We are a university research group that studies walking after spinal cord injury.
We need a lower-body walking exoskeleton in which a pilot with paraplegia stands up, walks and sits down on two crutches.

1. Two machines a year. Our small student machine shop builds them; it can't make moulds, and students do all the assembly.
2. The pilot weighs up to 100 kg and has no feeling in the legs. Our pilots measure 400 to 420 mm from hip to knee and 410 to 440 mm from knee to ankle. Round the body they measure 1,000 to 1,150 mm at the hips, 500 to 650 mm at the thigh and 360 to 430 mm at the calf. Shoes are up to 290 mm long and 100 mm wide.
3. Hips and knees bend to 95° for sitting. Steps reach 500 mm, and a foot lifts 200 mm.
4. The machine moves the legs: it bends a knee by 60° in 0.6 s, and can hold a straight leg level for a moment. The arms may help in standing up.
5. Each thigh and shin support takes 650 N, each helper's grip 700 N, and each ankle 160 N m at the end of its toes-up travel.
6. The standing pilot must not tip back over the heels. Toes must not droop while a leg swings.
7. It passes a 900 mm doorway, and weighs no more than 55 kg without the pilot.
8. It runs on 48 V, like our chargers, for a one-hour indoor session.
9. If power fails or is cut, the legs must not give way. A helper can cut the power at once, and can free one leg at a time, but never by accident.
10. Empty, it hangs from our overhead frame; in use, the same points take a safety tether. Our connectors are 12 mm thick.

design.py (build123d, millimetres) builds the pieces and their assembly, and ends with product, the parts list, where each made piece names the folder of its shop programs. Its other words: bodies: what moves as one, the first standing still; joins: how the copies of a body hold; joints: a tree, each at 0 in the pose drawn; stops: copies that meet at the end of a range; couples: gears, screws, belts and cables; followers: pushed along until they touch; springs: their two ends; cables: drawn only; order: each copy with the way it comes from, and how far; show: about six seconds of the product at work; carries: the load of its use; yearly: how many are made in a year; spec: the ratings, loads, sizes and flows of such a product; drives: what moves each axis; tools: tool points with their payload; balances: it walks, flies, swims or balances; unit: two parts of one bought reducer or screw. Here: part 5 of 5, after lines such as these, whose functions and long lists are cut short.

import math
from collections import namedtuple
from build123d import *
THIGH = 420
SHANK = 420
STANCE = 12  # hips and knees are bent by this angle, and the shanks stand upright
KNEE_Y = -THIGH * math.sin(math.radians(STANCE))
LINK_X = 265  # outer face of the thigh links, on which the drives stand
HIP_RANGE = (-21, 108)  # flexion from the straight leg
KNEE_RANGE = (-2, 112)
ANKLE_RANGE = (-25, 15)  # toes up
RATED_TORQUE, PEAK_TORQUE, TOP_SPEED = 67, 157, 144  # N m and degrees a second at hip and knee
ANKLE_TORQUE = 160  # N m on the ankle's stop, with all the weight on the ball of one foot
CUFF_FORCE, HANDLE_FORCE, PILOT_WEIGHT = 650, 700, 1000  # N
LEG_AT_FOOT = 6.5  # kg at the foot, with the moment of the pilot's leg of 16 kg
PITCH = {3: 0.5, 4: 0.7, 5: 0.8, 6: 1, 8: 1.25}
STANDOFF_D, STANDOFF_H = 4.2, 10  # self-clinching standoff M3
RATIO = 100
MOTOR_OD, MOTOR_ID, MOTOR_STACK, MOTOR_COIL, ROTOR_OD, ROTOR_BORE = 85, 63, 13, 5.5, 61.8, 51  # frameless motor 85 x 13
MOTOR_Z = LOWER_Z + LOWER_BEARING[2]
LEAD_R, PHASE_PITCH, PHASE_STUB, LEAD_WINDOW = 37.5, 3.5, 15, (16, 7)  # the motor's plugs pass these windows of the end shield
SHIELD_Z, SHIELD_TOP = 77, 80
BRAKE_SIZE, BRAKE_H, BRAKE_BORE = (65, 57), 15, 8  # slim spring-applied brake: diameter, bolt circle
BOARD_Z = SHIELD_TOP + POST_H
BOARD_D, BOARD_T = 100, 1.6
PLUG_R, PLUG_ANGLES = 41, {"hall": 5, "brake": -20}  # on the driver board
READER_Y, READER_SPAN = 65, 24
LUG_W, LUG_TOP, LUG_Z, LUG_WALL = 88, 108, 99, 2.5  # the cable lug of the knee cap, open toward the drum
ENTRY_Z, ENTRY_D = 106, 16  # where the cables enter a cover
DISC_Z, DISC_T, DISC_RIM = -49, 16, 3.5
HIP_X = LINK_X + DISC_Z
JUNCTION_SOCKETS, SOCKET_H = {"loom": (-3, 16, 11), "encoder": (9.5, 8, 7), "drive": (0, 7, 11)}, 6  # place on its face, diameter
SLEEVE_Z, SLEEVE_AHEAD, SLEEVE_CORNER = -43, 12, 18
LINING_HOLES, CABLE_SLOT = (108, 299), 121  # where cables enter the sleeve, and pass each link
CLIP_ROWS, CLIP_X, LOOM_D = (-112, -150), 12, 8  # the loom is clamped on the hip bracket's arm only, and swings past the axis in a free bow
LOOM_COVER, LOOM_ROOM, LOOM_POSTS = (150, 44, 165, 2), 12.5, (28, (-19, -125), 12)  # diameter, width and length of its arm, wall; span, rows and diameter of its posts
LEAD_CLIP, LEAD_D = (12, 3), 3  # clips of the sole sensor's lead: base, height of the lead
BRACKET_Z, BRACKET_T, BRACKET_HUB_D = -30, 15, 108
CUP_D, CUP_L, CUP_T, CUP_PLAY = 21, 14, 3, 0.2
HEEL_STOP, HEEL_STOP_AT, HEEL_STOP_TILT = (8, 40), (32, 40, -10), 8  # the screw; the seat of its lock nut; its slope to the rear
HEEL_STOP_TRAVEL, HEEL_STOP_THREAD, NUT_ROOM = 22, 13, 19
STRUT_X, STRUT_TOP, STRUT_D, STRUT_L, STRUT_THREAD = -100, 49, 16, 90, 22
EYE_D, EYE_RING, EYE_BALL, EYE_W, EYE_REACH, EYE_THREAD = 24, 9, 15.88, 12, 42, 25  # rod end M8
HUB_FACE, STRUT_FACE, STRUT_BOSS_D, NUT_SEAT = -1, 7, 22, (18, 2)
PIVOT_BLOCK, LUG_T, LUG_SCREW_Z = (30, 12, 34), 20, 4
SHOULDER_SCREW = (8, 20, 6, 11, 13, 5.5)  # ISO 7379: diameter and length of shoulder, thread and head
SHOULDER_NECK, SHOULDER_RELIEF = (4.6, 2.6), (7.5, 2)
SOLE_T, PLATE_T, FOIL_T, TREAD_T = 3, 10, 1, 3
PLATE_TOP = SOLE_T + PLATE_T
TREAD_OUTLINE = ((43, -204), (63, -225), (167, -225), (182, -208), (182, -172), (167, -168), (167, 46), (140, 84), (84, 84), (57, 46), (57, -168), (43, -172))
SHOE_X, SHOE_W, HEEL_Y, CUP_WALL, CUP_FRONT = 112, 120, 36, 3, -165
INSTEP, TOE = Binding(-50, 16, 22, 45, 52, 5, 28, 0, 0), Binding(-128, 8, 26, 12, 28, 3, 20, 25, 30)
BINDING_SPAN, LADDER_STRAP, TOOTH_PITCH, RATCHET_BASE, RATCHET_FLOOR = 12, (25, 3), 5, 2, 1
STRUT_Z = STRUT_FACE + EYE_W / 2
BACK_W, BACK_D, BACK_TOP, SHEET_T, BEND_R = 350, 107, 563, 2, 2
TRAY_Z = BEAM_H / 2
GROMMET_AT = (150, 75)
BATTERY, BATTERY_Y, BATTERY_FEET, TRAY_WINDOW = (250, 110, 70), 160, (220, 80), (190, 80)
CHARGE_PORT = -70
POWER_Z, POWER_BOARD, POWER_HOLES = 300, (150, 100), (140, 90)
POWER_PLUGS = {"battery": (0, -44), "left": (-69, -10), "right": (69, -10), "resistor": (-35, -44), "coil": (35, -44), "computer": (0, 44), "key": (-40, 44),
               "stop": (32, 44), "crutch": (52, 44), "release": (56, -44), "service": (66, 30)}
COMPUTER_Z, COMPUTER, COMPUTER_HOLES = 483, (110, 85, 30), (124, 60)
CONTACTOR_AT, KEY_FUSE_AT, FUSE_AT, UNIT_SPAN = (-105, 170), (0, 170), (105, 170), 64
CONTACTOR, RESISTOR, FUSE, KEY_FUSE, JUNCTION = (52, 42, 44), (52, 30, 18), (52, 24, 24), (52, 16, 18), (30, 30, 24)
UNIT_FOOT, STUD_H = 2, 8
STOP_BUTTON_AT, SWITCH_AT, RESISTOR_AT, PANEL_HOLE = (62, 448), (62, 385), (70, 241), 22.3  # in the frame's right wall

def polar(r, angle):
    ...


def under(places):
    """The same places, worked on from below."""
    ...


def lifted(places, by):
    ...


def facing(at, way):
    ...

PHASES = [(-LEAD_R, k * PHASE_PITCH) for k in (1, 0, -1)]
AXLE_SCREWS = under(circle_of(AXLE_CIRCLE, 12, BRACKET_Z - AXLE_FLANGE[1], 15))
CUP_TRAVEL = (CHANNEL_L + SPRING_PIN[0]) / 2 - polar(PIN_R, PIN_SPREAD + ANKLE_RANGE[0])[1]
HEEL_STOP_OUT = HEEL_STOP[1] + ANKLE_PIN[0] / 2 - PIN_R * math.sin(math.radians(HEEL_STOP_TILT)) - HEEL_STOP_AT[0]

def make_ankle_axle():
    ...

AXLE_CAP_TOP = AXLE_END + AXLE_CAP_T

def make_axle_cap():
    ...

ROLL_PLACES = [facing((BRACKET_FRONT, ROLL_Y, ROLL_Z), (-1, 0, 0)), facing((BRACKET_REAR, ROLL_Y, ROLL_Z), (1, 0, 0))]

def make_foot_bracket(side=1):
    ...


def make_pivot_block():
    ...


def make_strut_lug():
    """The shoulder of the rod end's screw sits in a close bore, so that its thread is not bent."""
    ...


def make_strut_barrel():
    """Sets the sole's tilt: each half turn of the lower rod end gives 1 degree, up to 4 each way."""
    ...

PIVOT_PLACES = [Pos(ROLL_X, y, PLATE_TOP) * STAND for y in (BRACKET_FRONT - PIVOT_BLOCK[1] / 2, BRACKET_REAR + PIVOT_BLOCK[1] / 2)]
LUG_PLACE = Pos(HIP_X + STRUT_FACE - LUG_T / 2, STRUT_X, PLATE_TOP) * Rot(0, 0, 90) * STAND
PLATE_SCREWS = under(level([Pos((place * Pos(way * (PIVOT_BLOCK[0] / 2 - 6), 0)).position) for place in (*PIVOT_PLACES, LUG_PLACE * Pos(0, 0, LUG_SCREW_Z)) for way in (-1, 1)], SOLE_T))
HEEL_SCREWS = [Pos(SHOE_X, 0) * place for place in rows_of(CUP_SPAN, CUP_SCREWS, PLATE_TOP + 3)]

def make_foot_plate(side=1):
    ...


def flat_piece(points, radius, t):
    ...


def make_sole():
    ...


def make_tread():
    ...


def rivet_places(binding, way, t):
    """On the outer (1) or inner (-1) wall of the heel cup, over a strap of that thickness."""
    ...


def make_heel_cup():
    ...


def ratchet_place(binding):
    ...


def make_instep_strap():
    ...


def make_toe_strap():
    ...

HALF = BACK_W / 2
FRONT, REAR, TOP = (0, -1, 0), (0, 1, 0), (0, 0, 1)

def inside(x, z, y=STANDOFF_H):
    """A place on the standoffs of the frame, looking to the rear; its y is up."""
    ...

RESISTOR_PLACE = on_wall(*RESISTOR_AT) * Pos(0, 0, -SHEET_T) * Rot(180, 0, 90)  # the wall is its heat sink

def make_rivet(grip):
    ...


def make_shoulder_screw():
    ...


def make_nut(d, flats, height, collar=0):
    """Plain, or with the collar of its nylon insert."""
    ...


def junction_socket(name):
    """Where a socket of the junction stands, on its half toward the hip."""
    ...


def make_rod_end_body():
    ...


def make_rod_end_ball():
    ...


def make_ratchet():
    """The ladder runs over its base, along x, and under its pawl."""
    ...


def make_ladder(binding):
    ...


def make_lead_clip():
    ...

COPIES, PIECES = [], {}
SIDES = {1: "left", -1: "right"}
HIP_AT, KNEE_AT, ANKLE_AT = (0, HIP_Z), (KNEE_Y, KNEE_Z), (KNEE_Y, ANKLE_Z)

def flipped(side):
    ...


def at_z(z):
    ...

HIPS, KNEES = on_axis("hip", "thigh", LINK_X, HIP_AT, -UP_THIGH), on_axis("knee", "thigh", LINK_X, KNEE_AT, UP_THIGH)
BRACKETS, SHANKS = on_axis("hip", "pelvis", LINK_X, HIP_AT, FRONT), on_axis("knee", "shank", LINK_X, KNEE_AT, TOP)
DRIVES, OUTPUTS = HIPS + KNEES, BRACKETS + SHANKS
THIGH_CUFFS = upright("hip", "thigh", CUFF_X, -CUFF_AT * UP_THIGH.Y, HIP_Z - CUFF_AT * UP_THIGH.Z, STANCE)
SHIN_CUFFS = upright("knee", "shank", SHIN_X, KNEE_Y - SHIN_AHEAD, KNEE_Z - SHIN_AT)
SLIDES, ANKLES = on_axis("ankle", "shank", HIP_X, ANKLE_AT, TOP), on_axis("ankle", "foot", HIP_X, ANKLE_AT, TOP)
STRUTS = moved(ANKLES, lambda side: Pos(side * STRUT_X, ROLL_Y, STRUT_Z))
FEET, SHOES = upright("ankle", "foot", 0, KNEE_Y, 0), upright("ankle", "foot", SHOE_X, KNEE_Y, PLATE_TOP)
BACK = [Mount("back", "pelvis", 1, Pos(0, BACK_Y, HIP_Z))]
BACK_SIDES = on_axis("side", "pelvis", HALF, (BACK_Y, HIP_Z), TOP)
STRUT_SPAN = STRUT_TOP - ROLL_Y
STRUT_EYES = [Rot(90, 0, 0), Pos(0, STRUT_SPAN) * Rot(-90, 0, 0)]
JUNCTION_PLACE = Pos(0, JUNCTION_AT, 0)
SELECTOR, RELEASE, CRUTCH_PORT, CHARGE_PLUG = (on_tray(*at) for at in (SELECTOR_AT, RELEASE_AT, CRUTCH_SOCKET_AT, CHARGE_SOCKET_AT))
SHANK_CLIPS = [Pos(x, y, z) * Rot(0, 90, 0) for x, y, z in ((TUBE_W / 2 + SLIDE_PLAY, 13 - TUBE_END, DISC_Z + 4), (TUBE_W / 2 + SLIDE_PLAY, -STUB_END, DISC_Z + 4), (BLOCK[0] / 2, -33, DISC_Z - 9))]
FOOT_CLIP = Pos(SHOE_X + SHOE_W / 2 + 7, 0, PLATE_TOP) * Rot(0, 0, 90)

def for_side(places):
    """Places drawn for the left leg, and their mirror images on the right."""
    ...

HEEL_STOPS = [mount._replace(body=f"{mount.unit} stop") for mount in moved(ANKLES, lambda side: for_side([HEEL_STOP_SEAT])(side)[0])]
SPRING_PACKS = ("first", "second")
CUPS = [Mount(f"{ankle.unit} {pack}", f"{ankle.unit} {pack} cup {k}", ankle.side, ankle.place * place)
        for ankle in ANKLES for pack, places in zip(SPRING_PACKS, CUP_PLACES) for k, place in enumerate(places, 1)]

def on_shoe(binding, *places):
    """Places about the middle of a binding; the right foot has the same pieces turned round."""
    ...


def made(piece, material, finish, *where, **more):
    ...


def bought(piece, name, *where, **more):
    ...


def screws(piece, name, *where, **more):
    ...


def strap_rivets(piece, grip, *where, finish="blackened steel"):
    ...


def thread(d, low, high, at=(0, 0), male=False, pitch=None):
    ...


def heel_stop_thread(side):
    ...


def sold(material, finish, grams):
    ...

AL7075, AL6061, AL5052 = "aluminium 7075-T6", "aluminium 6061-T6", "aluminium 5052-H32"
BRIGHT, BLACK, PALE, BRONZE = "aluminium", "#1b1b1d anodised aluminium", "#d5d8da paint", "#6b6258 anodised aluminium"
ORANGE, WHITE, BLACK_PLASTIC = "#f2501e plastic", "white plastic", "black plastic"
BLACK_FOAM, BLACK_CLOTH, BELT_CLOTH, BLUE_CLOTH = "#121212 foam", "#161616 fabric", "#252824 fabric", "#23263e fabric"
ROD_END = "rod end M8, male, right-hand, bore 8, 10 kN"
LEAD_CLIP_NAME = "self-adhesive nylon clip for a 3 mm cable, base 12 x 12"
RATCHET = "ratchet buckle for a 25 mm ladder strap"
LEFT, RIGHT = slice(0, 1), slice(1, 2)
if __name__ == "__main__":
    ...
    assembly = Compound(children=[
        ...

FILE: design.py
        *screws("Heel stop screw", "ISO4026 M8x40", HEEL_STOPS, at_z(HEEL_STOP_OUT)),  # Heel stop screw
        *bought("Heel stop nut", "ISO4035 M8", make_nut(8, 13, 4), HEEL_STOPS),  # Heel stop nut
        *made("Ankle axle", AL7075, BRIGHT, make_ankle_axle(), ANKLES),  # Ankle axle
        *screws("Axle screw", "ISO7380 M4x10", ANKLES, AXLE_SCREWS),  # Axle screw
        *made("Axle cap", AL7075, BLACK, make_axle_cap(), ANKLES),  # Axle cap
        *screws("Axle cap screw", "ISO10642 M6x20", ANKLES, at_z(AXLE_CAP_TOP)),  # Axle cap screw
        *made("Left foot bracket", AL7075, BRIGHT, make_foot_bracket(), ANKLES[LEFT], threads=heel_stop_thread(1)),  # Left foot bracket
        *made("Right foot bracket", AL7075, BRIGHT, make_foot_bracket(-1), ANKLES[RIGHT], threads=heel_stop_thread(-1)),  # Right foot bracket
        *made("Pivot block", AL7075, BLACK, make_pivot_block(), FEET, for_side(PIVOT_PLACES)),  # Pivot block
        *screws("Roll screw", "ISO4762 M8x25", ANKLES, for_side(lifted(ROLL_PLACES, PIVOT_BLOCK[1]))),  # Roll screw
        *made("Strut lug", AL7075, BLACK, make_strut_lug(), FEET, for_side([LUG_PLACE])),  # Strut lug
        *made("Strut barrel", AL7075, BRONZE, make_strut_barrel(), STRUTS, [facing((0, (STRUT_SPAN - STRUT_L) / 2, 0), REAR)]),  # Strut barrel
        *bought("Rod end", ROD_END, make_rod_end_body(), STRUTS, STRUT_EYES, **sold("zinc steel", "zinc steel", 21.7), threads=[thread(8, -EYE_REACH, EYE_THREAD - EYE_REACH, male=True)]),  # Rod end
        *bought("Rod end ball", ROD_END, make_rod_end_ball(), STRUTS, STRUT_EYES, **sold("bearing steel", "chrome", 10.3)),  # Rod end ball
        *bought("Strut nut", "ISO4035 M8", make_nut(8, 13, 4), STRUTS, lifted(STRUT_EYES, (STRUT_L - STRUT_SPAN) / 2)),  # Strut nut
        *bought("Strut lock nut", "ISO7040 M8", make_nut(8, 13, 6.8, 2.4), STRUTS, under([Pos(0, STRUT_SPAN, BRACKET_Z + NUT_SEAT[1] - STRUT_Z)])),  # Strut lock nut
        *screws("Upper strut screw", "ISO4762 M8x60", STRUTS, [Pos(0, STRUT_SPAN, EYE_W / 2)]),  # Upper strut screw
        *bought("Lower strut screw", "shoulder screw 8 x 20, M6, ISO 7379, 12.9", make_shoulder_screw(), STRUTS, at_z(EYE_W / 2 - SHOULDER_SCREW[1]), **sold("alloy steel 12.9", "blackened steel", 15.1), threads=[thread(6, -SHOULDER_NECK[1], -SHOULDER_SCREW[3], male=True)]),  # Lower strut screw
        *made("Left foot plate", AL7075, BRIGHT, make_foot_plate(), FEET[LEFT]),  # Left foot plate
        *made("Right foot plate", AL7075, BRIGHT, make_foot_plate(-1), FEET[RIGHT]),  # Right foot plate
        *screws("Plate screw", "ISO10642 M6x20", FEET, for_side(PLATE_SCREWS)),  # Plate screw
        *made("Sole", "rubber", "black rubber", make_sole(), FEET, lambda side: [Pos(0, 0, SOLE_T / 2) * flipped(side)]),  # Sole
        *bought("Sensor foil", "force-sensing insole foil, heel and toe zone, 5 V, cut to outline", flat_piece(TREAD_OUTLINE, 3, FOIL_T), FEET, lambda side: [Pos(0, 0, PLATE_TOP + FOIL_T / 2) * flipped(side)], **sold("polyester", BLACK_PLASTIC, 40)),  # Sensor foil
        *made("Tread", "rubber", "black rubber", make_tread(), FEET, lambda side: [Pos(0, 0, PLATE_TOP + FOIL_T + TREAD_T / 2) * flipped(side)]),  # Tread
        *made("Heel cup", "PA12", BLACK_PLASTIC, make_heel_cup(), SHOES),  # Heel cup
        *screws("Heel cup screw", "ISO7380 M4x10", FEET, for_side(HEEL_SCREWS)),  # Heel cup screw
        *bought("Foot lead clip", LEAD_CLIP_NAME, make_lead_clip(), FEET, for_side([FOOT_CLIP]), **sold("pa6", BLACK_PLASTIC, 0.3)),  # Foot lead clip
        *made("Instep strap", "fabric", BLACK_CLOTH, make_instep_strap(), SHOES, on_shoe(INSTEP)),  # Instep strap
        *made("Toe strap", "fabric", BLACK_CLOTH, make_toe_strap(), SHOES, on_shoe(TOE)),  # Toe strap
        *bought("Instep ladder", "toothed ladder strap 25 x 3 x 210 for a ratchet buckle", make_ladder(INSTEP), SHOES, on_shoe(INSTEP), **sold("TPU", BLACK_PLASTIC, 18)),  # Instep ladder
        *bought("Toe ladder", "toothed ladder strap 25 x 3 x 210 for a ratchet buckle", make_ladder(TOE), SHOES, on_shoe(TOE), **sold("TPU", BLACK_PLASTIC, 18)),  # Toe ladder
        *bought("Instep rivet", "RIVET 4x8", make_rivet(CUP_WALL + INSTEP.t), SHOES, on_shoe(INSTEP, *rivet_places(INSTEP, 1, INSTEP.t)), finish="blackened steel"),  # Instep rivet
        *bought("Toe rivet", "RIVET 4x6", make_rivet(CUP_WALL + TOE.t), SHOES, on_shoe(TOE, *rivet_places(TOE, 1, TOE.t)), finish="blackened steel"),  # Toe rivet
        *bought("Instep ladder rivet", "RIVET 4x6", make_rivet(CUP_WALL + LADDER_STRAP[1]), SHOES, on_shoe(INSTEP, *rivet_places(INSTEP, -1, LADDER_STRAP[1])), finish="blackened steel"),  # Instep ladder rivet
        *bought("Toe ladder rivet", "RIVET 4x6", make_rivet(CUP_WALL + LADDER_STRAP[1]), SHOES, on_shoe(TOE, *rivet_places(TOE, -1, LADDER_STRAP[1])), finish="blackened steel"),  # Toe ladder rivet
        *bought("Instep ratchet", RATCHET, make_ratchet(), SHOES, on_shoe(INSTEP, ratchet_place(INSTEP)), **sold("pa6", BLACK_PLASTIC, 16)),  # Instep ratchet
        *bought("Toe ratchet", RATCHET, make_ratchet(), SHOES, on_shoe(TOE, ratchet_place(TOE)), **sold("pa6", BLACK_PLASTIC, 16)),  # Toe ratchet
        *strap_rivets("Instep ratchet rivet", INSTEP.t + RATCHET_FLOOR, SHOES, on_shoe(INSTEP, *lifted([ratchet_place(INSTEP)], RATCHET_FLOOR))),  # Instep ratchet rivet
        *strap_rivets("Toe ratchet rivet", TOE.t + RATCHET_FLOOR, SHOES, on_shoe(TOE, *lifted([ratchet_place(TOE)], RATCHET_FLOOR))),  # Toe ratchet rivet
    ])


# ---------------------------------------------------------------- how they hold, move and go together


def names(*pieces, unit=""):
    return [copy.name for copy in COPIES if copy.piece in pieces and copy.mount.unit.startswith(unit)]


def xyz(vector):
    return [round(value, 4) for value in vector]


def point(place, *at):
    return xyz((place * Pos(*at)).position)


def way(place, *toward):
    return xyz((place * Pos(*toward)).position - place.position)


def joined(how, *pairs):
    """Joins each copy of the first piece of a pair to the nearest copy of the second in its unit."""
    joins = []
    for first, second in pairs:
        for copy in (copy for copy in COPIES if copy.piece == first):
            mates = [mate for mate in COPIES if mate.piece.lower().endswith(second.lower()) and mate.piece != first and mate.mount.unit == copy.mount.unit]
            joins += [[copy.name, min(mates, key=lambda mate: (mate.place.position - copy.place.position).length).name, how]] if mates else []
    return joins


def put(mount, toward, *pieces, travel=250, path=None, **more):
    """Steps that put each piece (or tuple of pieces) of the mount's unit in from one side of the mount; without a side, each copy comes along its own axis."""
    steps = []
    for piece in pieces:
        kinds = [kind.lower() for kind in (piece if isinstance(piece, tuple) else [piece])]
        lots = {}
        for copy in (copy for copy in COPIES if copy.mount.unit == mount.unit and copy.piece.lower().removeprefix("left ").removeprefix("right ") in kinds):
            lots.setdefault(tuple(way(mount.place, *toward) if toward else way(copy.place, 0, 0, 1)), []).append(copy.name)
        if piece[0] == "@":
            lots = {tuple(way(mount.place, *toward)): [f"@{mount.unit} {piece[1:]}"]}
        steps += [{"put": lot, **({"path": [way(mount.place, *move) for move in path]} if path else {"from": list(side), "travel": travel}), **more} for side, lot in lots.items()]
    return steps


def group(mount, name, *steps):
    return [{"group": f"{mount.unit} {name}", "steps": [step for some in steps for step in some]}]


OUT, IN, OWN = (0, 0, 1), (0, 0, -1), None
BACK_PADS = ("Upper pad", "Lower pad", "Centre pad")


def drive_steps(drive, link):
    """A drive is built up in the eye of its link."""
    return [
        *put(drive, OUT, link, ("Main bearing outer ring", "Main bearing inner ring")),
        *put(drive, IN, "Main seal", "Output flange"),
        *put(drive, OUT, "Bearing clamp", "Clamp screw", "Friction shim", "Flexspline", "Cup washer", "Cup screw", "Base dowel", "Gear housing", "Base screw", "Circular spline", "Spline screw", "Housing seal"),
        *group(drive, "rotor",
               put(drive, OUT, "Rotor shaft"), put(drive, OWN, "Hub key"),
               put(drive, OUT, "Rotor hub", "Rotor", ("Upper bearing outer ring", "Upper bearing inner ring"), "Rotor magnet"),
               put(drive, IN, ("Lower bearing outer ring", "Lower bearing inner ring"))),
        *group(drive, "motor",
               put(drive, OUT, "Motor housing", ("Stator stack", "Stator windings", "Stator leads"), "@rotor"), put(drive, OWN, "Stack dowel"),
               put(drive, IN, "Shaft seal"),
               put(drive, OWN, "Wave generator key", path=[(0, 8, 0), (0, 0, -60)]),
               put(drive, IN, "Wave generator", "End washer", "End screw")),
        *put(drive, OUT, "@motor", "Wave spring", "End shield", "Stack screw"),
        *put(drive, OWN, "Brake key"),
        *put(drive, OUT, ("Brake body", "Brake disc"), "Brake screw", "Board post", "Driver board", "Board screw"),
        *put(drive, IN, "Encoder ring", "Encoder reader", "Reader screw", "Stop pin", "Stop pad", "Output dowel"),
    ]

def ankle_steps(ankle, foot, strut):
    return [
        *[step for cup in CUPS[::2] if cup.side == ankle.side for step in group(cup, "spring", put(cup, OUT, "Ankle spring"), put(cup, OWN, "Spring cup", travel=20))],
        *group(ankle, "slide", put(ankle, OUT, "Ankle slide"), put(ankle, OWN, "Ankle bush", "Ankle stop pin", "Ankle spring pin")),
        *group(ankle, "hub",
               put(ankle, OUT, "Foot bracket", *[f"@{pack} spring" for pack in SPRING_PACKS], "@slide"),  # each spring is squeezed into its channel by its cups, and stays there
               put(ankle, IN, "Ankle axle", "Axle screw"),
               put(ankle, OUT, "Axle cap", "Axle cap screw", "Ankle cover", "Ankle cover screw"),
               put(ankle, OWN, "Heel stop screw", "Heel stop nut", travel=60)),
        *group(ankle, "binding",
               put(foot, TOP, "Heel cup", "Instep strap", "Toe strap", "Instep ratchet", "Toe ratchet", "Instep ratchet rivet", "Toe ratchet rivet"),
               put(foot, TOP, "Instep ladder", "Toe ladder", in_place="threaded"),
               put(foot, OWN, "Instep rivet", "Toe rivet", "Instep ladder rivet", "Toe ladder rivet")),
        *group(ankle, "strut", put(strut, OUT, "Strut barrel"), put(strut, OWN, "Strut nut", ("Rod end", "Rod end ball"))),
        *group(ankle, "foot",
               put(foot, TOP, "Foot plate", "Pivot block", "Strut lug"),
               put(foot, IN, "Plate screw", "Sole"),
               put(foot, TOP, "Sensor foil", "Tread", "@binding", "Heel cup screw", "Foot lead clip", "@hub", travel=450),
               put(ankle, OWN, "Roll screw"),
               put(ankle, OUT, "@strut", "Upper strut screw", "Lower strut screw"), put(ankle, IN, "Strut lock nut", travel=40)),
    ]


def leg_steps(k):
    hip, knee, shank, ankle, cuff, shin = HIPS[k], KNEES[k], SHANKS[k], ANKLES[k], THIGH_CUFFS[k], SHIN_CUFFS[k]
    return [
        *ankle_steps(ankle, FEET[k], STRUTS[k]),
        *group(knee, "drive",
               drive_steps(knee, "Lower thigh link"),
               put(knee, OUT, "Knee drum", "Drum screw"), put(knee, OWN, "Drum grommet", travel=20), put(knee, OUT, "Knee cap", "Knee cap screw"),
               put(shank, IN, "Knee disc", "Output screw", "Knee guard", "Knee guard screw", "Cuff block", "Cuff block screw"),
               put(shank, OUT, "Shank filler"),
               put(shank, FRONT, "Shank tube"),
               put(shank, OUT, "Stub screw", "Lock carrier", "Carrier screw", "Lever insert"), put(shank, OWN, "Shank lead clip")),
        *group(hip, "drive",
               drive_steps(hip, "Upper thigh link"),
               put(hip, OUT, "Hip cover", "Hip cover screw", "Hip lid", "Lid plug"),
               put(hip, IN, "Hip bracket", "Output screw", "Hip guard", "Hip guard screw", "Loom clip", "Loom clip screw", "Loom cover", "Loom cover screw")),
        *group(hip, "cuff",
               put(cuff, TOP, "Thigh shell", "Thigh strap loop"), put(cuff, TOP, "Thigh strap", "Closing strap", in_place="threaded"),
               put(cuff, OWN, "Thigh strap rivet", "Closing strap rivet", "Return rivet", travel=20)),
        *group(knee, "cuff",
               put(shin, TOP, "Shin shell"), put(shin, TOP, "Catch strap", in_place="wound"),
               put(shin, FRONT, ("Shin buckle", "Shin buckle loop", "Shin buckle catch")), put(shin, TOP, "Shin strap", in_place="threaded"),
               put(shin, OWN, "Shin strap rivet", "Catch strap rivet", "Catch rivet", travel=20)),
        *group(hip, "leg",
               put(hip, OUT, "@drive"),
               put(knee, OUT, "@drive"),
               put(hip, OUT, "Lap screw", "Loom junction", "Junction screw", "Thigh shroud", "Shroud screw", "Thigh sleeve", "Thigh panel", "Hood band"),
               put(hip, (-hip.side, 0, 0), "Hip hood"),
               put(hip, IN, "Sleeve lining", "@cuff"),
               put(hip, IN, "Thigh shell sleeve", "Thigh shell washer", "Thigh shell screw", travel=60),
               put(cuff, TOP, "Thigh pad", "Thigh foam", "Upper thigh hem", "Lower thigh hem", in_place="wound"), put(cuff, FRONT, "Thigh tab"),
               put(shank, IN, "@cuff"),
               put(shank, IN, "Shin shell sleeve", "Shin shell washer", "Shin shell screw", travel=60),
               put(shin, TOP, "Shin pad", "Shin foam", in_place="wound"),
               put(ankle, FRONT, "@foot", travel=400),
               put(shank, OWN, "Slide washer", "Slide screw", travel=40),
               put(shank, OUT, "Lock pin", "Lock lever", "Lever screw"),
               put(shank, OWN, "Lever hinge pin", travel=45)),
        *put(hip, OUT, "Beam dowel", "@leg", "Beam screw", travel=450),
    ]


def back_steps(back):
    return [
        *group(back, "frame", put(back, REAR, "Back frame"), put(back, OWN, "Frame nut", "Lid nut", travel=12), put(back, FRONT, "Frame standoff")),
        *group(back, "tray", put(back, TOP, "Battery tray", "Tray nut", "Grommet")),
        *group(back, "harness", put(back, FRONT, "Vest foam", "Vest sleeve", "Vest", *[f"{pad} {layer}" for pad in BACK_PADS for layer in ("base", "foam", "cover")], "Strap ladder", "Yoke band", "Grab loop"),
               put(back, FRONT, "Shoulder strap"), put(back, TOP, "Shoulder foam", in_place="wound"), put(back, FRONT, "Strap adjuster"),
               put(back, FRONT, "Shoulder webbing", "Pull webbing", in_place="threaded"), put(back, FRONT, "Strap keeper")),
        *group(back, "belt", put(back, FRONT, "Belt", "Belt plate", travel=60), put(back, REAR, "Belt backing", "Belt screw"), put(back, TOP, "Belt foam", in_place="wound"),
               put(back, FRONT, "Lumbar pad foam", "Lumbar pad cover", path=[(0, -40, 0), (0, 0, -250)]),
               put(back, FRONT, ("Buckle socket", "Buckle plug"), "Belt keeper"), put(back, FRONT, "Long belt webbing", "Short belt webbing", in_place="threaded"), put(back, (1, -1, 0), "Belt row")),
        *put(back, TOP, "Pelvis beam", "@tray"),
        *put(back, FRONT, "@frame", travel=300),
        *[step for side in BACK_SIDES for step in put(side, OWN, "Back stay", path=[(0, 5, -30), (side.side * 280, 0, 0)])],
        *put(back, TOP, "Cross bar", path=[(0, 30, 0), (0, 0, 200)]), *put(back, TOP, "Eye tie", travel=80),
        *put(back, OWN, "Stay bolt", "Frame screw", "Stay screw", "Tie screw", "Tray screw", travel=100),
        *[step for side in BACK_SIDES for step in group(side, "window", put(side, IN, "Radio window", "Window insert")) + put(side, OUT, "@window", "Handle")],
        *put(back, OWN, "Handle screw", "Window screw", travel=60),
        *put(back, (-1, 0, 0), ("Stop button body", "Stop button head"), ("Key switch body", "Key switch lock"), ("Leg selector body", "Leg selector lock"),
             ("Release button body", "Release button cap"), "Crutch socket", "Charge socket", "Resistor screw"),
        *put(back, (1, 0, 0), "Stop button nut", "Stop button contacts", "Key switch nut", "Key switch contacts", "Leg selector nut", "Leg selector contacts", "Release button nut", "Release button contacts",
             "Crutch socket nut", "Charge socket nut", "Braking resistor", "Resistor nut", travel=80),
        *put(back, REAR, "Power board", "Computer", "Contactor", "Key fuse", "Main fuse", "Unit screw", "Battery"),
        *put(back, OWN, "Battery screw"),
        *put(back, REAR, "Back lid", "Battery hatch"),
        *put(back, OWN, "Lid screw"),
        *put(back, FRONT, "@harness"),
        *put(back, OWN, "Vest washer", "Vest screw", travel=30),
        *put(back, FRONT, "Belt spacer", "@belt"),
        *put(back, OWN, "Belt bolt"),
    ]


def hinge(name, on, moves, at, axis, **more):
    return {"name": name, "type": "hinge", "on": on, "moves": moves, "at": xyz(at), "axis": [axis, 0, 0], **more}


def leg_joints(side, name):
    hip, knee = ((side * LINK_X, *at) for at in (HIP_AT, KNEE_AT))
    stop, turns = HEEL_STOPS[side < 0], 360 * HEEL_STOP_TRAVEL / PITCH[HEEL_STOP[0]]
    return [
        hinge(f"{name} hip", "pelvis", f"{name} thigh", hip, -1, range=[angle - STANCE for angle in HIP_RANGE]),
        hinge(f"{name} knee", f"{name} thigh", f"{name} shank", knee, 1, range=[angle - STANCE for angle in KNEE_RANGE]),
        # The ankle has its whole range once the foot is off the floor, and its heel stop is screwed out.
        hinge(f"{name} ankle", f"{name} shank", f"{name} foot", (side * HIP_X, *ANKLE_AT), -1, range=list(ANKLE_RANGE), after={f"{name} hip": 60, f"{name} knee": 60, stop.body: turns},
              holds_by=names("Spring cup", unit=f"{name} ankle")[:1] + names("Ankle spring pin", unit=f"{name} ankle")[:1]),
        {"name": stop.body, "type": "screw", "on": f"{name} foot", "moves": stop.body, "at": point(stop.place), "axis": way(stop.place, *OUT), "pitch": PITCH[HEEL_STOP[0]], "range": [0, turns],
         "holds_by": names("Heel stop nut", "Left foot bracket", "Right foot bracket", unit=stop.unit)},
        *[{"name": cup.body, "type": "slide", "on": f"{name} foot", "moves": cup.body, "at": point(cup.place), "axis": way(cup.place, *IN), "range": [0, CUP_TRAVEL]} for cup in CUPS if cup.side == side],
        hinge(f"{name} hip rotor", f"{name} thigh", f"{name} hip rotor", hip, -1),
        hinge(f"{name} knee rotor", f"{name} thigh", f"{name} knee rotor", knee, 1),
    ]


def stride(left, right, seconds):
    """Hip, knee and ankle of each leg."""
    return {"move": {f"{name} {joint}": angle for name, leg in (("left", left), ("right", right)) for joint, angle in zip(("hip", "knee", "ankle"), leg)}, "seconds": seconds}


def cable(d, *stops, finish="black rubber"):
    """A cable through its stops: (mount, place, direction)."""
    return {"d": d, "finish": finish, "through": [[mount.body, point(mount.place, *at), way(mount.place, *Vector(toward).normalized())] for mount, at, toward in stops]}


def round_the_board(drive, start, angle):
    """A thin lead from the motor or brake, round the driver's rim to its plug."""
    out, rim = polar(1, angle), BOARD_D / 2
    stops = [((rim - 2, BOARD_Z - 6), (1, 0)), ((rim + 5, BOARD_Z + 1), (0, 1)), ((rim - 2, BOARD_Z + 8), (-1, 0)), ((PLUG_R, BOARD_Z + BOARD_T), (0, -1))]
    return cable(2, *start, *[(drive, (*polar(r, angle), z), (out[0] * dr, out[1] * dr, dz)) for (r, z), (dr, dz) in stops])


def at_junction(name):
    return point(JUNCTION_PLACE * junction_socket(name), 0, 0, SOCKET_H)


def drive_cables(drive):
    coils = MOTOR_Z + MOTOR_STACK + MOTOR_COIL
    return [
        *[cable(2, *[(drive, (*at, z), TOP) for z in (coils + PHASE_STUB, BOARD_Z)]) for at in PHASES],
        round_the_board(drive, [(drive, (LEAD_R, 0, z), TOP) for z in (coils + 2.5, SHIELD_TOP + 3)], PLUG_ANGLES["hall"]),
        round_the_board(drive, [(drive, (*polar(BRAKE_SIZE[0] / 2, PLUG_ANGLES["brake"]), SHIELD_TOP + 10), (*polar(1, PLUG_ANGLES["brake"]), 0))], PLUG_ANGLES["brake"]),
        cable(3, (drive, (0, READER_Y + 5, -35), REAR), (drive, (6, 86, -26), (0.3, 1, 0.8)), (drive, (9, CABLE_SLOT - 2, -2), (0, 1, 1)), (drive, (9, 145, 8), REAR), (drive, at_junction("encoder"), REAR)),
        cable(7, (drive, at_junction("drive"), TOP), *([(drive, (0, 165, 68), (0, -1, 0.35)), (drive, (0, 96, 87), (0, -1, 0.45)), (drive, (0, 62, 104.5), (0, -1, 0.2))] if drive in HIPS else
                                                       [(drive, (0, 170, 85), (0, -1, 0.9)), (drive, (0, LUG_TOP + 4, ENTRY_Z + 1), FRONT)]), (drive, (0, PLUG_R + 3, ENTRY_Z - 0.7), FRONT)),
    ]


def plug(name):
    return point(inside(0, POWER_Z), *POWER_PLUGS[name], BOARD_T)


def leg_cables(k):
    back, bracket, hip, knee, shank, foot = BACK[0], BRACKETS[k], HIPS[k], KNEES[k], SHANKS[k], FEET[k]
    s, clip_z = hip.side, DISC_Z - LOOM_D / 2 - 1.2
    x, y = GROMMET_AT
    clips = [(shank, point(place, 0, 0, LEAD_CLIP[1]), REAR) for place in for_side(SHANK_CLIPS)(s)]
    return [
        cable(LOOM_D, (back, plug(SIDES[s]), REAR), (back, (s * 105, 55, POWER_Z - 30), (s * 0.7, 0.3, -1)), (back, (s * x, y, 130), IN), (back, (s * x, y, -15), IN), (back, (s * 178, 42, -54), (s * 0.7, -1, 0)),
              (back, (s * 204, -25, -38), (s * 0.3, -1, 0.8)), (bracket, (0, CLIP_ROWS[1], clip_z), REAR), (bracket, (0, CLIP_ROWS[0] + 5, clip_z), REAR), (bracket, (0, -70, clip_z - 2), REAR),
              (bracket, (s * 3, LOOM_POSTS[1][0], clip_z - 2), REAR), (hip, (s * 22, 48, clip_z - 3), (-s * 0.2, 1, 0)), (hip, (s * 2, LINING_HOLES[0] + 1, SLEEVE_Z), (-s * 0.3, 0.7, 1)),
              (hip, (-2, CABLE_SLOT + 5, -2), (0, 0.6, 1)), (hip, (-2, 158, 16), REAR), (hip, at_junction("loom"), REAR)),
        cable(LEAD_D, (foot, (s * 167, 0, PLATE_TOP + 1.6), (s, 0, 0)), (foot, (s * FOOT_CLIP.position.X, 0, PLATE_TOP + LEAD_CLIP[1]), (s, 0, 0)), (foot, (s * 200, 2, PLATE_TOP + 3), (s, 0.2, 0)),
              (foot, (s * 218, 40, 38), (s * 0.1, 1, 0.8)), (shank, (s * 80, -22 - SHANK, DISC_Z + 8), REAR), (shank, (s * 56, 42 - SHANK, DISC_Z + 8), (-s * 0.8, 1, 0)),
              clips[0], clips[1], (shank, (s * 50, -126, DISC_Z + 3), (s * 0.4, 1, 0)), (shank, (s * 56, -103, DISC_Z - 2), (0, 1, -0.5)), (shank, (s * 50, -80, DISC_Z - 9), (-s * 0.4, 1, 0)), clips[2], (shank, (s * 25, 3, DISC_Z - 4.5), (-s, 0, 0)), (shank, (s * 10, 12, DISC_Z - 5), (-s * 0.4, 1, 0)),
              (knee, (0, 108, DISC_Z - 5), REAR), (knee, (0, THIGH - LINING_HOLES[1], -42), TOP), (knee, (-3, CABLE_SLOT + 1, 0), TOP), (knee, (-3, 138, 16), REAR), (knee, at_junction("loom"), REAR)),
    ]


def back_cables(back):
    def stud(at, size, side):
        return (at[0] + side * size[0] / 4, STANDOFF_H + size[2] + STUD_H, at[1])

    def lead(d, *stops, **more):
        return cable(d, *[(back, *stop) for stop in stops], **more)

    socket, (x, y, z) = (BATTERY_Y - BATTERY[1] / 2 + 13, TRAY_Z + SHEET_T + BATTERY[2] + STUD_H), plug("battery")
    return [
        lead(6, ((10, *socket), TOP), ((65, 100, 160), (1, -0.4, 0.2)), (stud(FUSE_AT, FUSE, 1), FRONT), finish="red rubber"),
        lead(6, (stud(FUSE_AT, FUSE, -1), REAR), ((40, 80, 185), (-1, 0.2, 0)), ((-55, 94, 180), (-1, 0, 0)), (stud(CONTACTOR_AT, CONTACTOR, 1), FRONT), finish="red rubber"),
        lead(6, (stud(CONTACTOR_AT, CONTACTOR, -1), REAR), ((-92, 94, 205), (0.7, 0, 1)), ((-35, 62, 245), (1, -0.6, 0.4)), ((x - 4, y, z), FRONT), finish="red rubber"),
        lead(6, ((-10, *socket), TOP), ((0, 62, 222), (0, -0.5, 1)), ((x + 4, y, z), FRONT)),
        lead(6, (stud(FUSE_AT, FUSE, -1), REAR), ((50, 62, 158), (-1, 0, 0)), (stud(KEY_FUSE_AT, KEY_FUSE, 1), FRONT), finish="red rubber"),
        lead(3, (stud(KEY_FUSE_AT, KEY_FUSE, -1), REAR), ((-30, 70, 215), (-0.3, 0, 1)), ((-92, 84, 350), (-0.3, 0, 1)), ((45 - HALF, SWITCH_AT[0], SWITCH_AT[1] - 10), (-1, 0, 0)), finish="red rubber"),
        lead(3, ((45 - HALF, SWITCH_AT[0], SWITCH_AT[1] + 10), (1, 0, 0)), ((0, 62, 384), (1, 0, -0.2)), (plug("key"), FRONT), finish="red rubber"),
        *[lead(3, (point(RESISTOR_PLACE, side * RESISTOR[0] / 4, 0, RESISTOR[2] + STUD_H), (1, 0, 0)), ((-20, 84 + 3 * side, 238), (1, 0, 0)), (point(Pos(plug("resistor")), 2 * side, 0, 0), FRONT)) for side in (-1, 1)],
        lead(3, ((CONTACTOR_AT[0], 35, CONTACTOR_AT[1] + CONTACTOR[1] / 2), TOP), ((-62, 36, 242), (1, 0, 0.6)), (plug("coil"), FRONT)),
        lead(5, ((0, 34, COMPUTER_Z - COMPUTER[1] / 2), IN), ((0, 36, 372), IN), (plug("computer"), FRONT)),
        lead(4, ((47 - HALF, *STOP_BUTTON_AT), (1, 0, 0)), ((-70, 76, 400), (0.5, 0, -1)), ((-40, 48, 352), (0.3, -1, -0.6)), (plug("stop"), FRONT)),
        lead(4, (point(SELECTOR, 0, 10, -45), (1, 0, 0)), ((-112, 118, 172), (0, -0.7, 1)), ((-116, 84, 215), (0.3, -0.3, 1)), ((-84, 62, 256), (1, -0.6, 0.2)), (plug("release"), FRONT)),
        lead(3, (point(SELECTOR, 0, -10, -45), (1, 0, 0)), ((-108, 162, 122), REAR), (point(RELEASE, 0, -10, -45), (-1, 0, 0))),
        lead(4, (point(CRUTCH_PORT, 0, 0, -7.5), (1, 0, 0)), ((-138, 100, 100), (0, -0.4, 1)), ((-132, 90, 215), TOP), ((-95, 56, 318), (1, -0.3, 0.8)), (plug("crutch"), FRONT)),
        lead(3, (point(CHARGE_PLUG, 0, -3, -7.5), (1, 0, 0)), ((-134, 150, 58), FRONT), ((-130, 96, 92), TOP), ((-124, 96, 215), TOP), ((-95, 72, 312), (1, -0.4, 0.4)), (plug("service"), FRONT)),
        lead(4, (point(CHARGE_PLUG, 0, 3, -7.5), (1, 0, 0)), ((-142, 163, 108), TOP), ((-105, 150, 146), (1, -0.4, 0.2)), ((CHARGE_PORT, *socket), IN)),
    ]


product = {
    "name": "Powered leg exoskeleton",
    "yearly": 2,
    "balances": True,  # it walks, and its pilot keeps the balance on crutches; unworn, it hangs on a stand
    "pieces": PIECES,
    "bodies": {body: [copy.name for copy in COPIES if copy.mount.body == body] for body in dict.fromkeys(copy.mount.body for copy in COPIES)},
    "joins": [
        # Clinch nuts, seals and bushes carry their interference as they are sold.
        *joined("press", ("Frame nut", "Back frame"), ("Lid nut", "Back frame"), ("Frame standoff", "Back frame"), ("Tray nut", "Battery tray"),
                ("Stack dowel", "Motor housing"), ("Main seal", "thigh link"), ("Stop pin", "thigh link"), ("Base dowel", "thigh link"), ("Output dowel", "Output flange"),
                ("Shaft seal", "Motor housing"), ("Lower bearing inner ring", "Rotor shaft"), ("Upper bearing inner ring", "Rotor shaft"), ("Rotor hub", "Rotor shaft"),
                ("Lock pin", "Lock lever"), ("Lever hinge pin", "Lock lever"), ("Ankle bush", "Ankle slide"), ("Ankle stop pin", "Ankle slide"), ("Ankle spring pin", "Ankle slide")),
        *[[dowel, *names("Pelvis beam"), "press"] for dowel in names("Beam dowel")],
        *joined("press", ("Window insert", "Radio window"), ("Lever insert", "Lock carrier")),  # the knurled inserts are melted in
        *joined("glue", ("Stator stack", "Motor housing"), ("Lower bearing outer ring", "Motor housing"), ("Rotor", "Rotor hub"), ("Rotor magnet", "Rotor shaft"), ("Encoder ring", "Output flange"),
                ("Stop pad", "thigh link"), ("Hip lid", "Hip cover"), ("Left thigh panel", "Thigh sleeve"), ("Right thigh panel", "Thigh sleeve"),
                ("Sole", "foot plate"), ("Sensor foil", "foot plate"), ("Tread", "Sensor foil"), ("Foot lead clip", "foot plate"),
                *[pair for pad in BACK_PADS for pair in ((f"{pad} base", "Vest"), (f"{pad} foam", f"{pad} base"))], ("Lumbar pad foam", "Belt foam"), ("Lumbar pad cover", "Belt foam"),
                ("Vest foam", "Vest"), ("Belt foam", "Belt"), ("Thigh foam", "Thigh pad"), ("Shin foam", "Shin pad"), ("Left shoulder foam", "Left shoulder strap"), ("Right shoulder foam", "Right shoulder strap")),
        *[[clip, base, "glue"] for shank in SHANKS for clip, base in zip(names("Shank lead clip", unit=shank.unit), 2 * names("Shank tube", unit=shank.unit) + names("Left cuff block", "Right cuff block", unit=shank.unit))],
        *joined("glue", ("Thigh sleeve", "Thigh shroud"), ("Thigh pad", "Thigh shell"), ("Shin pad", "shin shell")),  # liners and sleeve, which carry no load, hold by hook-and-loop tape
        *joined("stake", *[(rivet, piece) for rivet, *pieces in (
            ("Thigh strap rivet", "Thigh strap", "Thigh shell"), ("Closing strap rivet", "Closing strap", "Thigh shell"), ("Return rivet", "Thigh strap"),
            ("Shin strap rivet", "Shin strap", "shin shell"), ("Catch strap rivet", "Catch strap", "shin shell"), ("Catch rivet", "Catch strap", "Shin buckle catch"),
            ("Instep rivet", "Instep strap", "Heel cup"), ("Toe rivet", "Toe strap", "Heel cup"), ("Instep ladder rivet", "Instep ladder", "Heel cup"), ("Toe ladder rivet", "Toe ladder", "Heel cup"),
            ("Instep ratchet rivet", "Instep strap", "Instep ratchet"), ("Toe ratchet rivet", "Toe strap", "Toe ratchet")) for piece in pieces]),
        *joined("linked", ("Thigh strap loop", "Thigh strap"), ("Thigh strap loop", "Closing strap"), ("Shin buckle", "Shin strap")),
        # The pull webbings and the long belt webbing are wound round a bar, and hold by friction under its lip; the other webbings are sewn round their bars.
        *[[lock, webbing, how] for kind, how in (("pull", "tie"), ("shoulder", "sew")) for lock, webbing in zip(names("Strap adjuster"), names(f"Left {kind} webbing", f"Right {kind} webbing"))],
        *joined("snap", ("Lid plug", "Hip lid"), ("Grommet", "Battery tray"), ("Drum grommet", "Knee drum")),
        *joined("sew", *[(piece, "Vest") for piece in (*(f"{pad} cover" for pad in BACK_PADS), "Strap ladder", "Yoke band", "Grab loop", "Left shoulder strap", "Right shoulder strap", "Left pull webbing", "Right pull webbing")],
                ("Left shoulder webbing", "Left shoulder strap"), ("Right shoulder webbing", "Right shoulder strap"), ("Long belt webbing", "Belt"), ("Short belt webbing", "Belt"), ("Buckle socket", "Short belt webbing"), ("Belt keeper", "Long belt webbing"),
                ("Hip hood", "Thigh sleeve"), ("Hip hood", "hood band"),
                ("Thigh tab", "Thigh pad"), ("Upper thigh hem", "Thigh pad"), ("Lower thigh hem", "Thigh pad")),
        *joined("sew", ("Sleeve lining", "Thigh sleeve")),  # one edge is sewn, and the other closes by hook-and-loop tape
        *[[keeper, webbing, "sew"] for keeper, webbing in zip(names("Strap keeper"), names("Left shoulder webbing", "Right shoulder webbing"))],
        *[[row, base, "sew"] for row, base in zip(names("Belt row"), names("Long belt webbing") + names("Belt"))],
    ],
    "joints": [joint for leg in SIDES.items() for joint in leg_joints(*leg)],
    "couples": [{"follows": f"{drive.unit} rotor", "drive": drive.unit, "ratio": RATIO if drive in HIPS else -RATIO, "between": names("Wave generator", unit=drive.unit) + names("Flexspline", unit=drive.unit), "unit": True} for drive in DRIVES],
    "drives": [{"joint": drive.unit, "by": names("Stator stack", "Rotor", unit=drive.unit), "rated": RATED_TORQUE, "peak": PEAK_TORQUE, "speed": TOP_SPEED, "brake": True} for drive in DRIVES],
    "stops": [{"joint": ankle.unit, "at": end, "between": names("Ankle stop pin", "Left foot bracket", "Right foot bracket", unit=ankle.unit)} for ankle in ANKLES for end in ANKLE_RANGE],
    "followers": [{"joint": mount.body, "between": [cup, pin], "toward": -1} for mount, cup, pin in zip(CUPS, names("Spring cup"), names("Ankle spring pin"))],
    "springs": [{"copy": spring, "from": [a.body, point(a.place, 0, 0, -CUP_T)], "to": [b.body, point(b.place, 0, 0, -CUP_T)]} for spring, a, b in zip(names("Ankle spring"), CUPS[::2], CUPS[1::2])],
    "tools": [{"on": name, "at": [side * SHOE_X, KNEE_Y + INSTEP.y, PLATE_TOP], "payload_kg": LEG_AT_FOOT} for side, name in zip(SIDES, names("Tread"))],
    "carries": [{"on": names("Tread"), "newtons": PILOT_WEIGHT}],
    # 48 V, 40 A at the peak: battery, main fuse 50 A, contactor, power board, a 58 V fuse of 20 A for each leg, loom, junction, drive leads, drivers.
    # 48 V, 2 A, from the main fuse by the key fuse of 5 A and the key switch: the power board's converters. The battery's protection board reads its thermistor, and switches its charge port.
    # The computer precharges the bus through a relay, 56 ohm and a slow fuse, and then closes the contactor; the drivers start above 31 V, and idle on 1 W each.
    # 24 V, 1.8 A, from the power board through the stop button and the crutch socket: the coils of relay and contactor, and the brakes by the looms.
    # The pilot's own stop button, on the grip of a crutch, plugs into that socket. Either button drops relay, contactor and brake supply: the bus is cut off, the brakes close, and the computer stays on.
    # 24 V, 0.83 A, from ahead of the stop button, or from outside by the charge socket: the release button and the leg selector lie in series. While a helper holds the key over with one hand
    # and the button down with the other, the two brakes of that leg open past the controllers; those of the other leg stay shut, and hold the pilot. Letting go of either shuts them again.
    # 12 V, 1.3 A, from the power board: computer, whose outputs switch at 12 V. 12 V 0.15 A, 5 V 0.2 A and 3.3 V on each driver, stepped down from the bus: its gate drivers, controller, Hall sensors and encoders.
    # Each motor: three phase leads and a Hall lead, both plugged to its driver, which gives 6.3 A for the rated torque and stops at 15 A, the gear's peak.
    # Each driver's controller is programmed to start from its flash (option bytes nSWBOOT0 = 0, nBOOT0 = 1), as a Hall line shares its BOOT0 pin.
    # Each brake: a lead to its driver's brake output. Each rotor magnet: the chip under the driver. Each output encoder: a lead to the junction, and on by the drive lead to its driver.
    # Each sole foil: a lead to the junction, and on to the knee's driver (heel) and the hip's (toe).
    # CAN: computer, power board, looms, drivers; it ends in the two junctions. Above 57.5 V the power board clamps braking energy into the resistor, through a fuse of 7 A.
    "cables": back_cables(BACK[0]) + leg_cables(0) + leg_cables(1) + [lead for drive in DRIVES for lead in drive_cables(drive)],
    # Foam, pads and straps that are listed as wound or threaded are bent into place by hand
    "order": back_steps(BACK[0]) + leg_steps(0) + leg_steps(1),
    "show": [stride((32, 58, 8), (0, 0, 0), 0.9), stride((16, -6, 6), (-24, 0, 12), 0.7), stride((0, 0, 0), (32, 58, 8), 0.9), stride((-24, 0, 12), (16, -6, 6), 0.7),
             stride((72, 88, 10), (0, 0, 0), 1.2), stride((0, 0, 0), (0, 0, 0), 1), stride((0, 0, 0), (72, 88, 10), 1), stride((0, 0, 0), (0, 0, 0), 1)],
    "spec": {"grams": 42000, "volts": 48,
             "loads": [{"joint": "left ankle", "newton_metres": ANKLE_TORQUE}, {"on": "Thigh shell-1", "newtons": CUFF_FORCE, "way": list(REAR)},
                       {"on": "Left shin shell-1", "newtons": CUFF_FORCE, "way": list(REAR)}, {"on": "Handle-1", "newtons": HANDLE_FORCE, "way": list(REAR)}]},
}
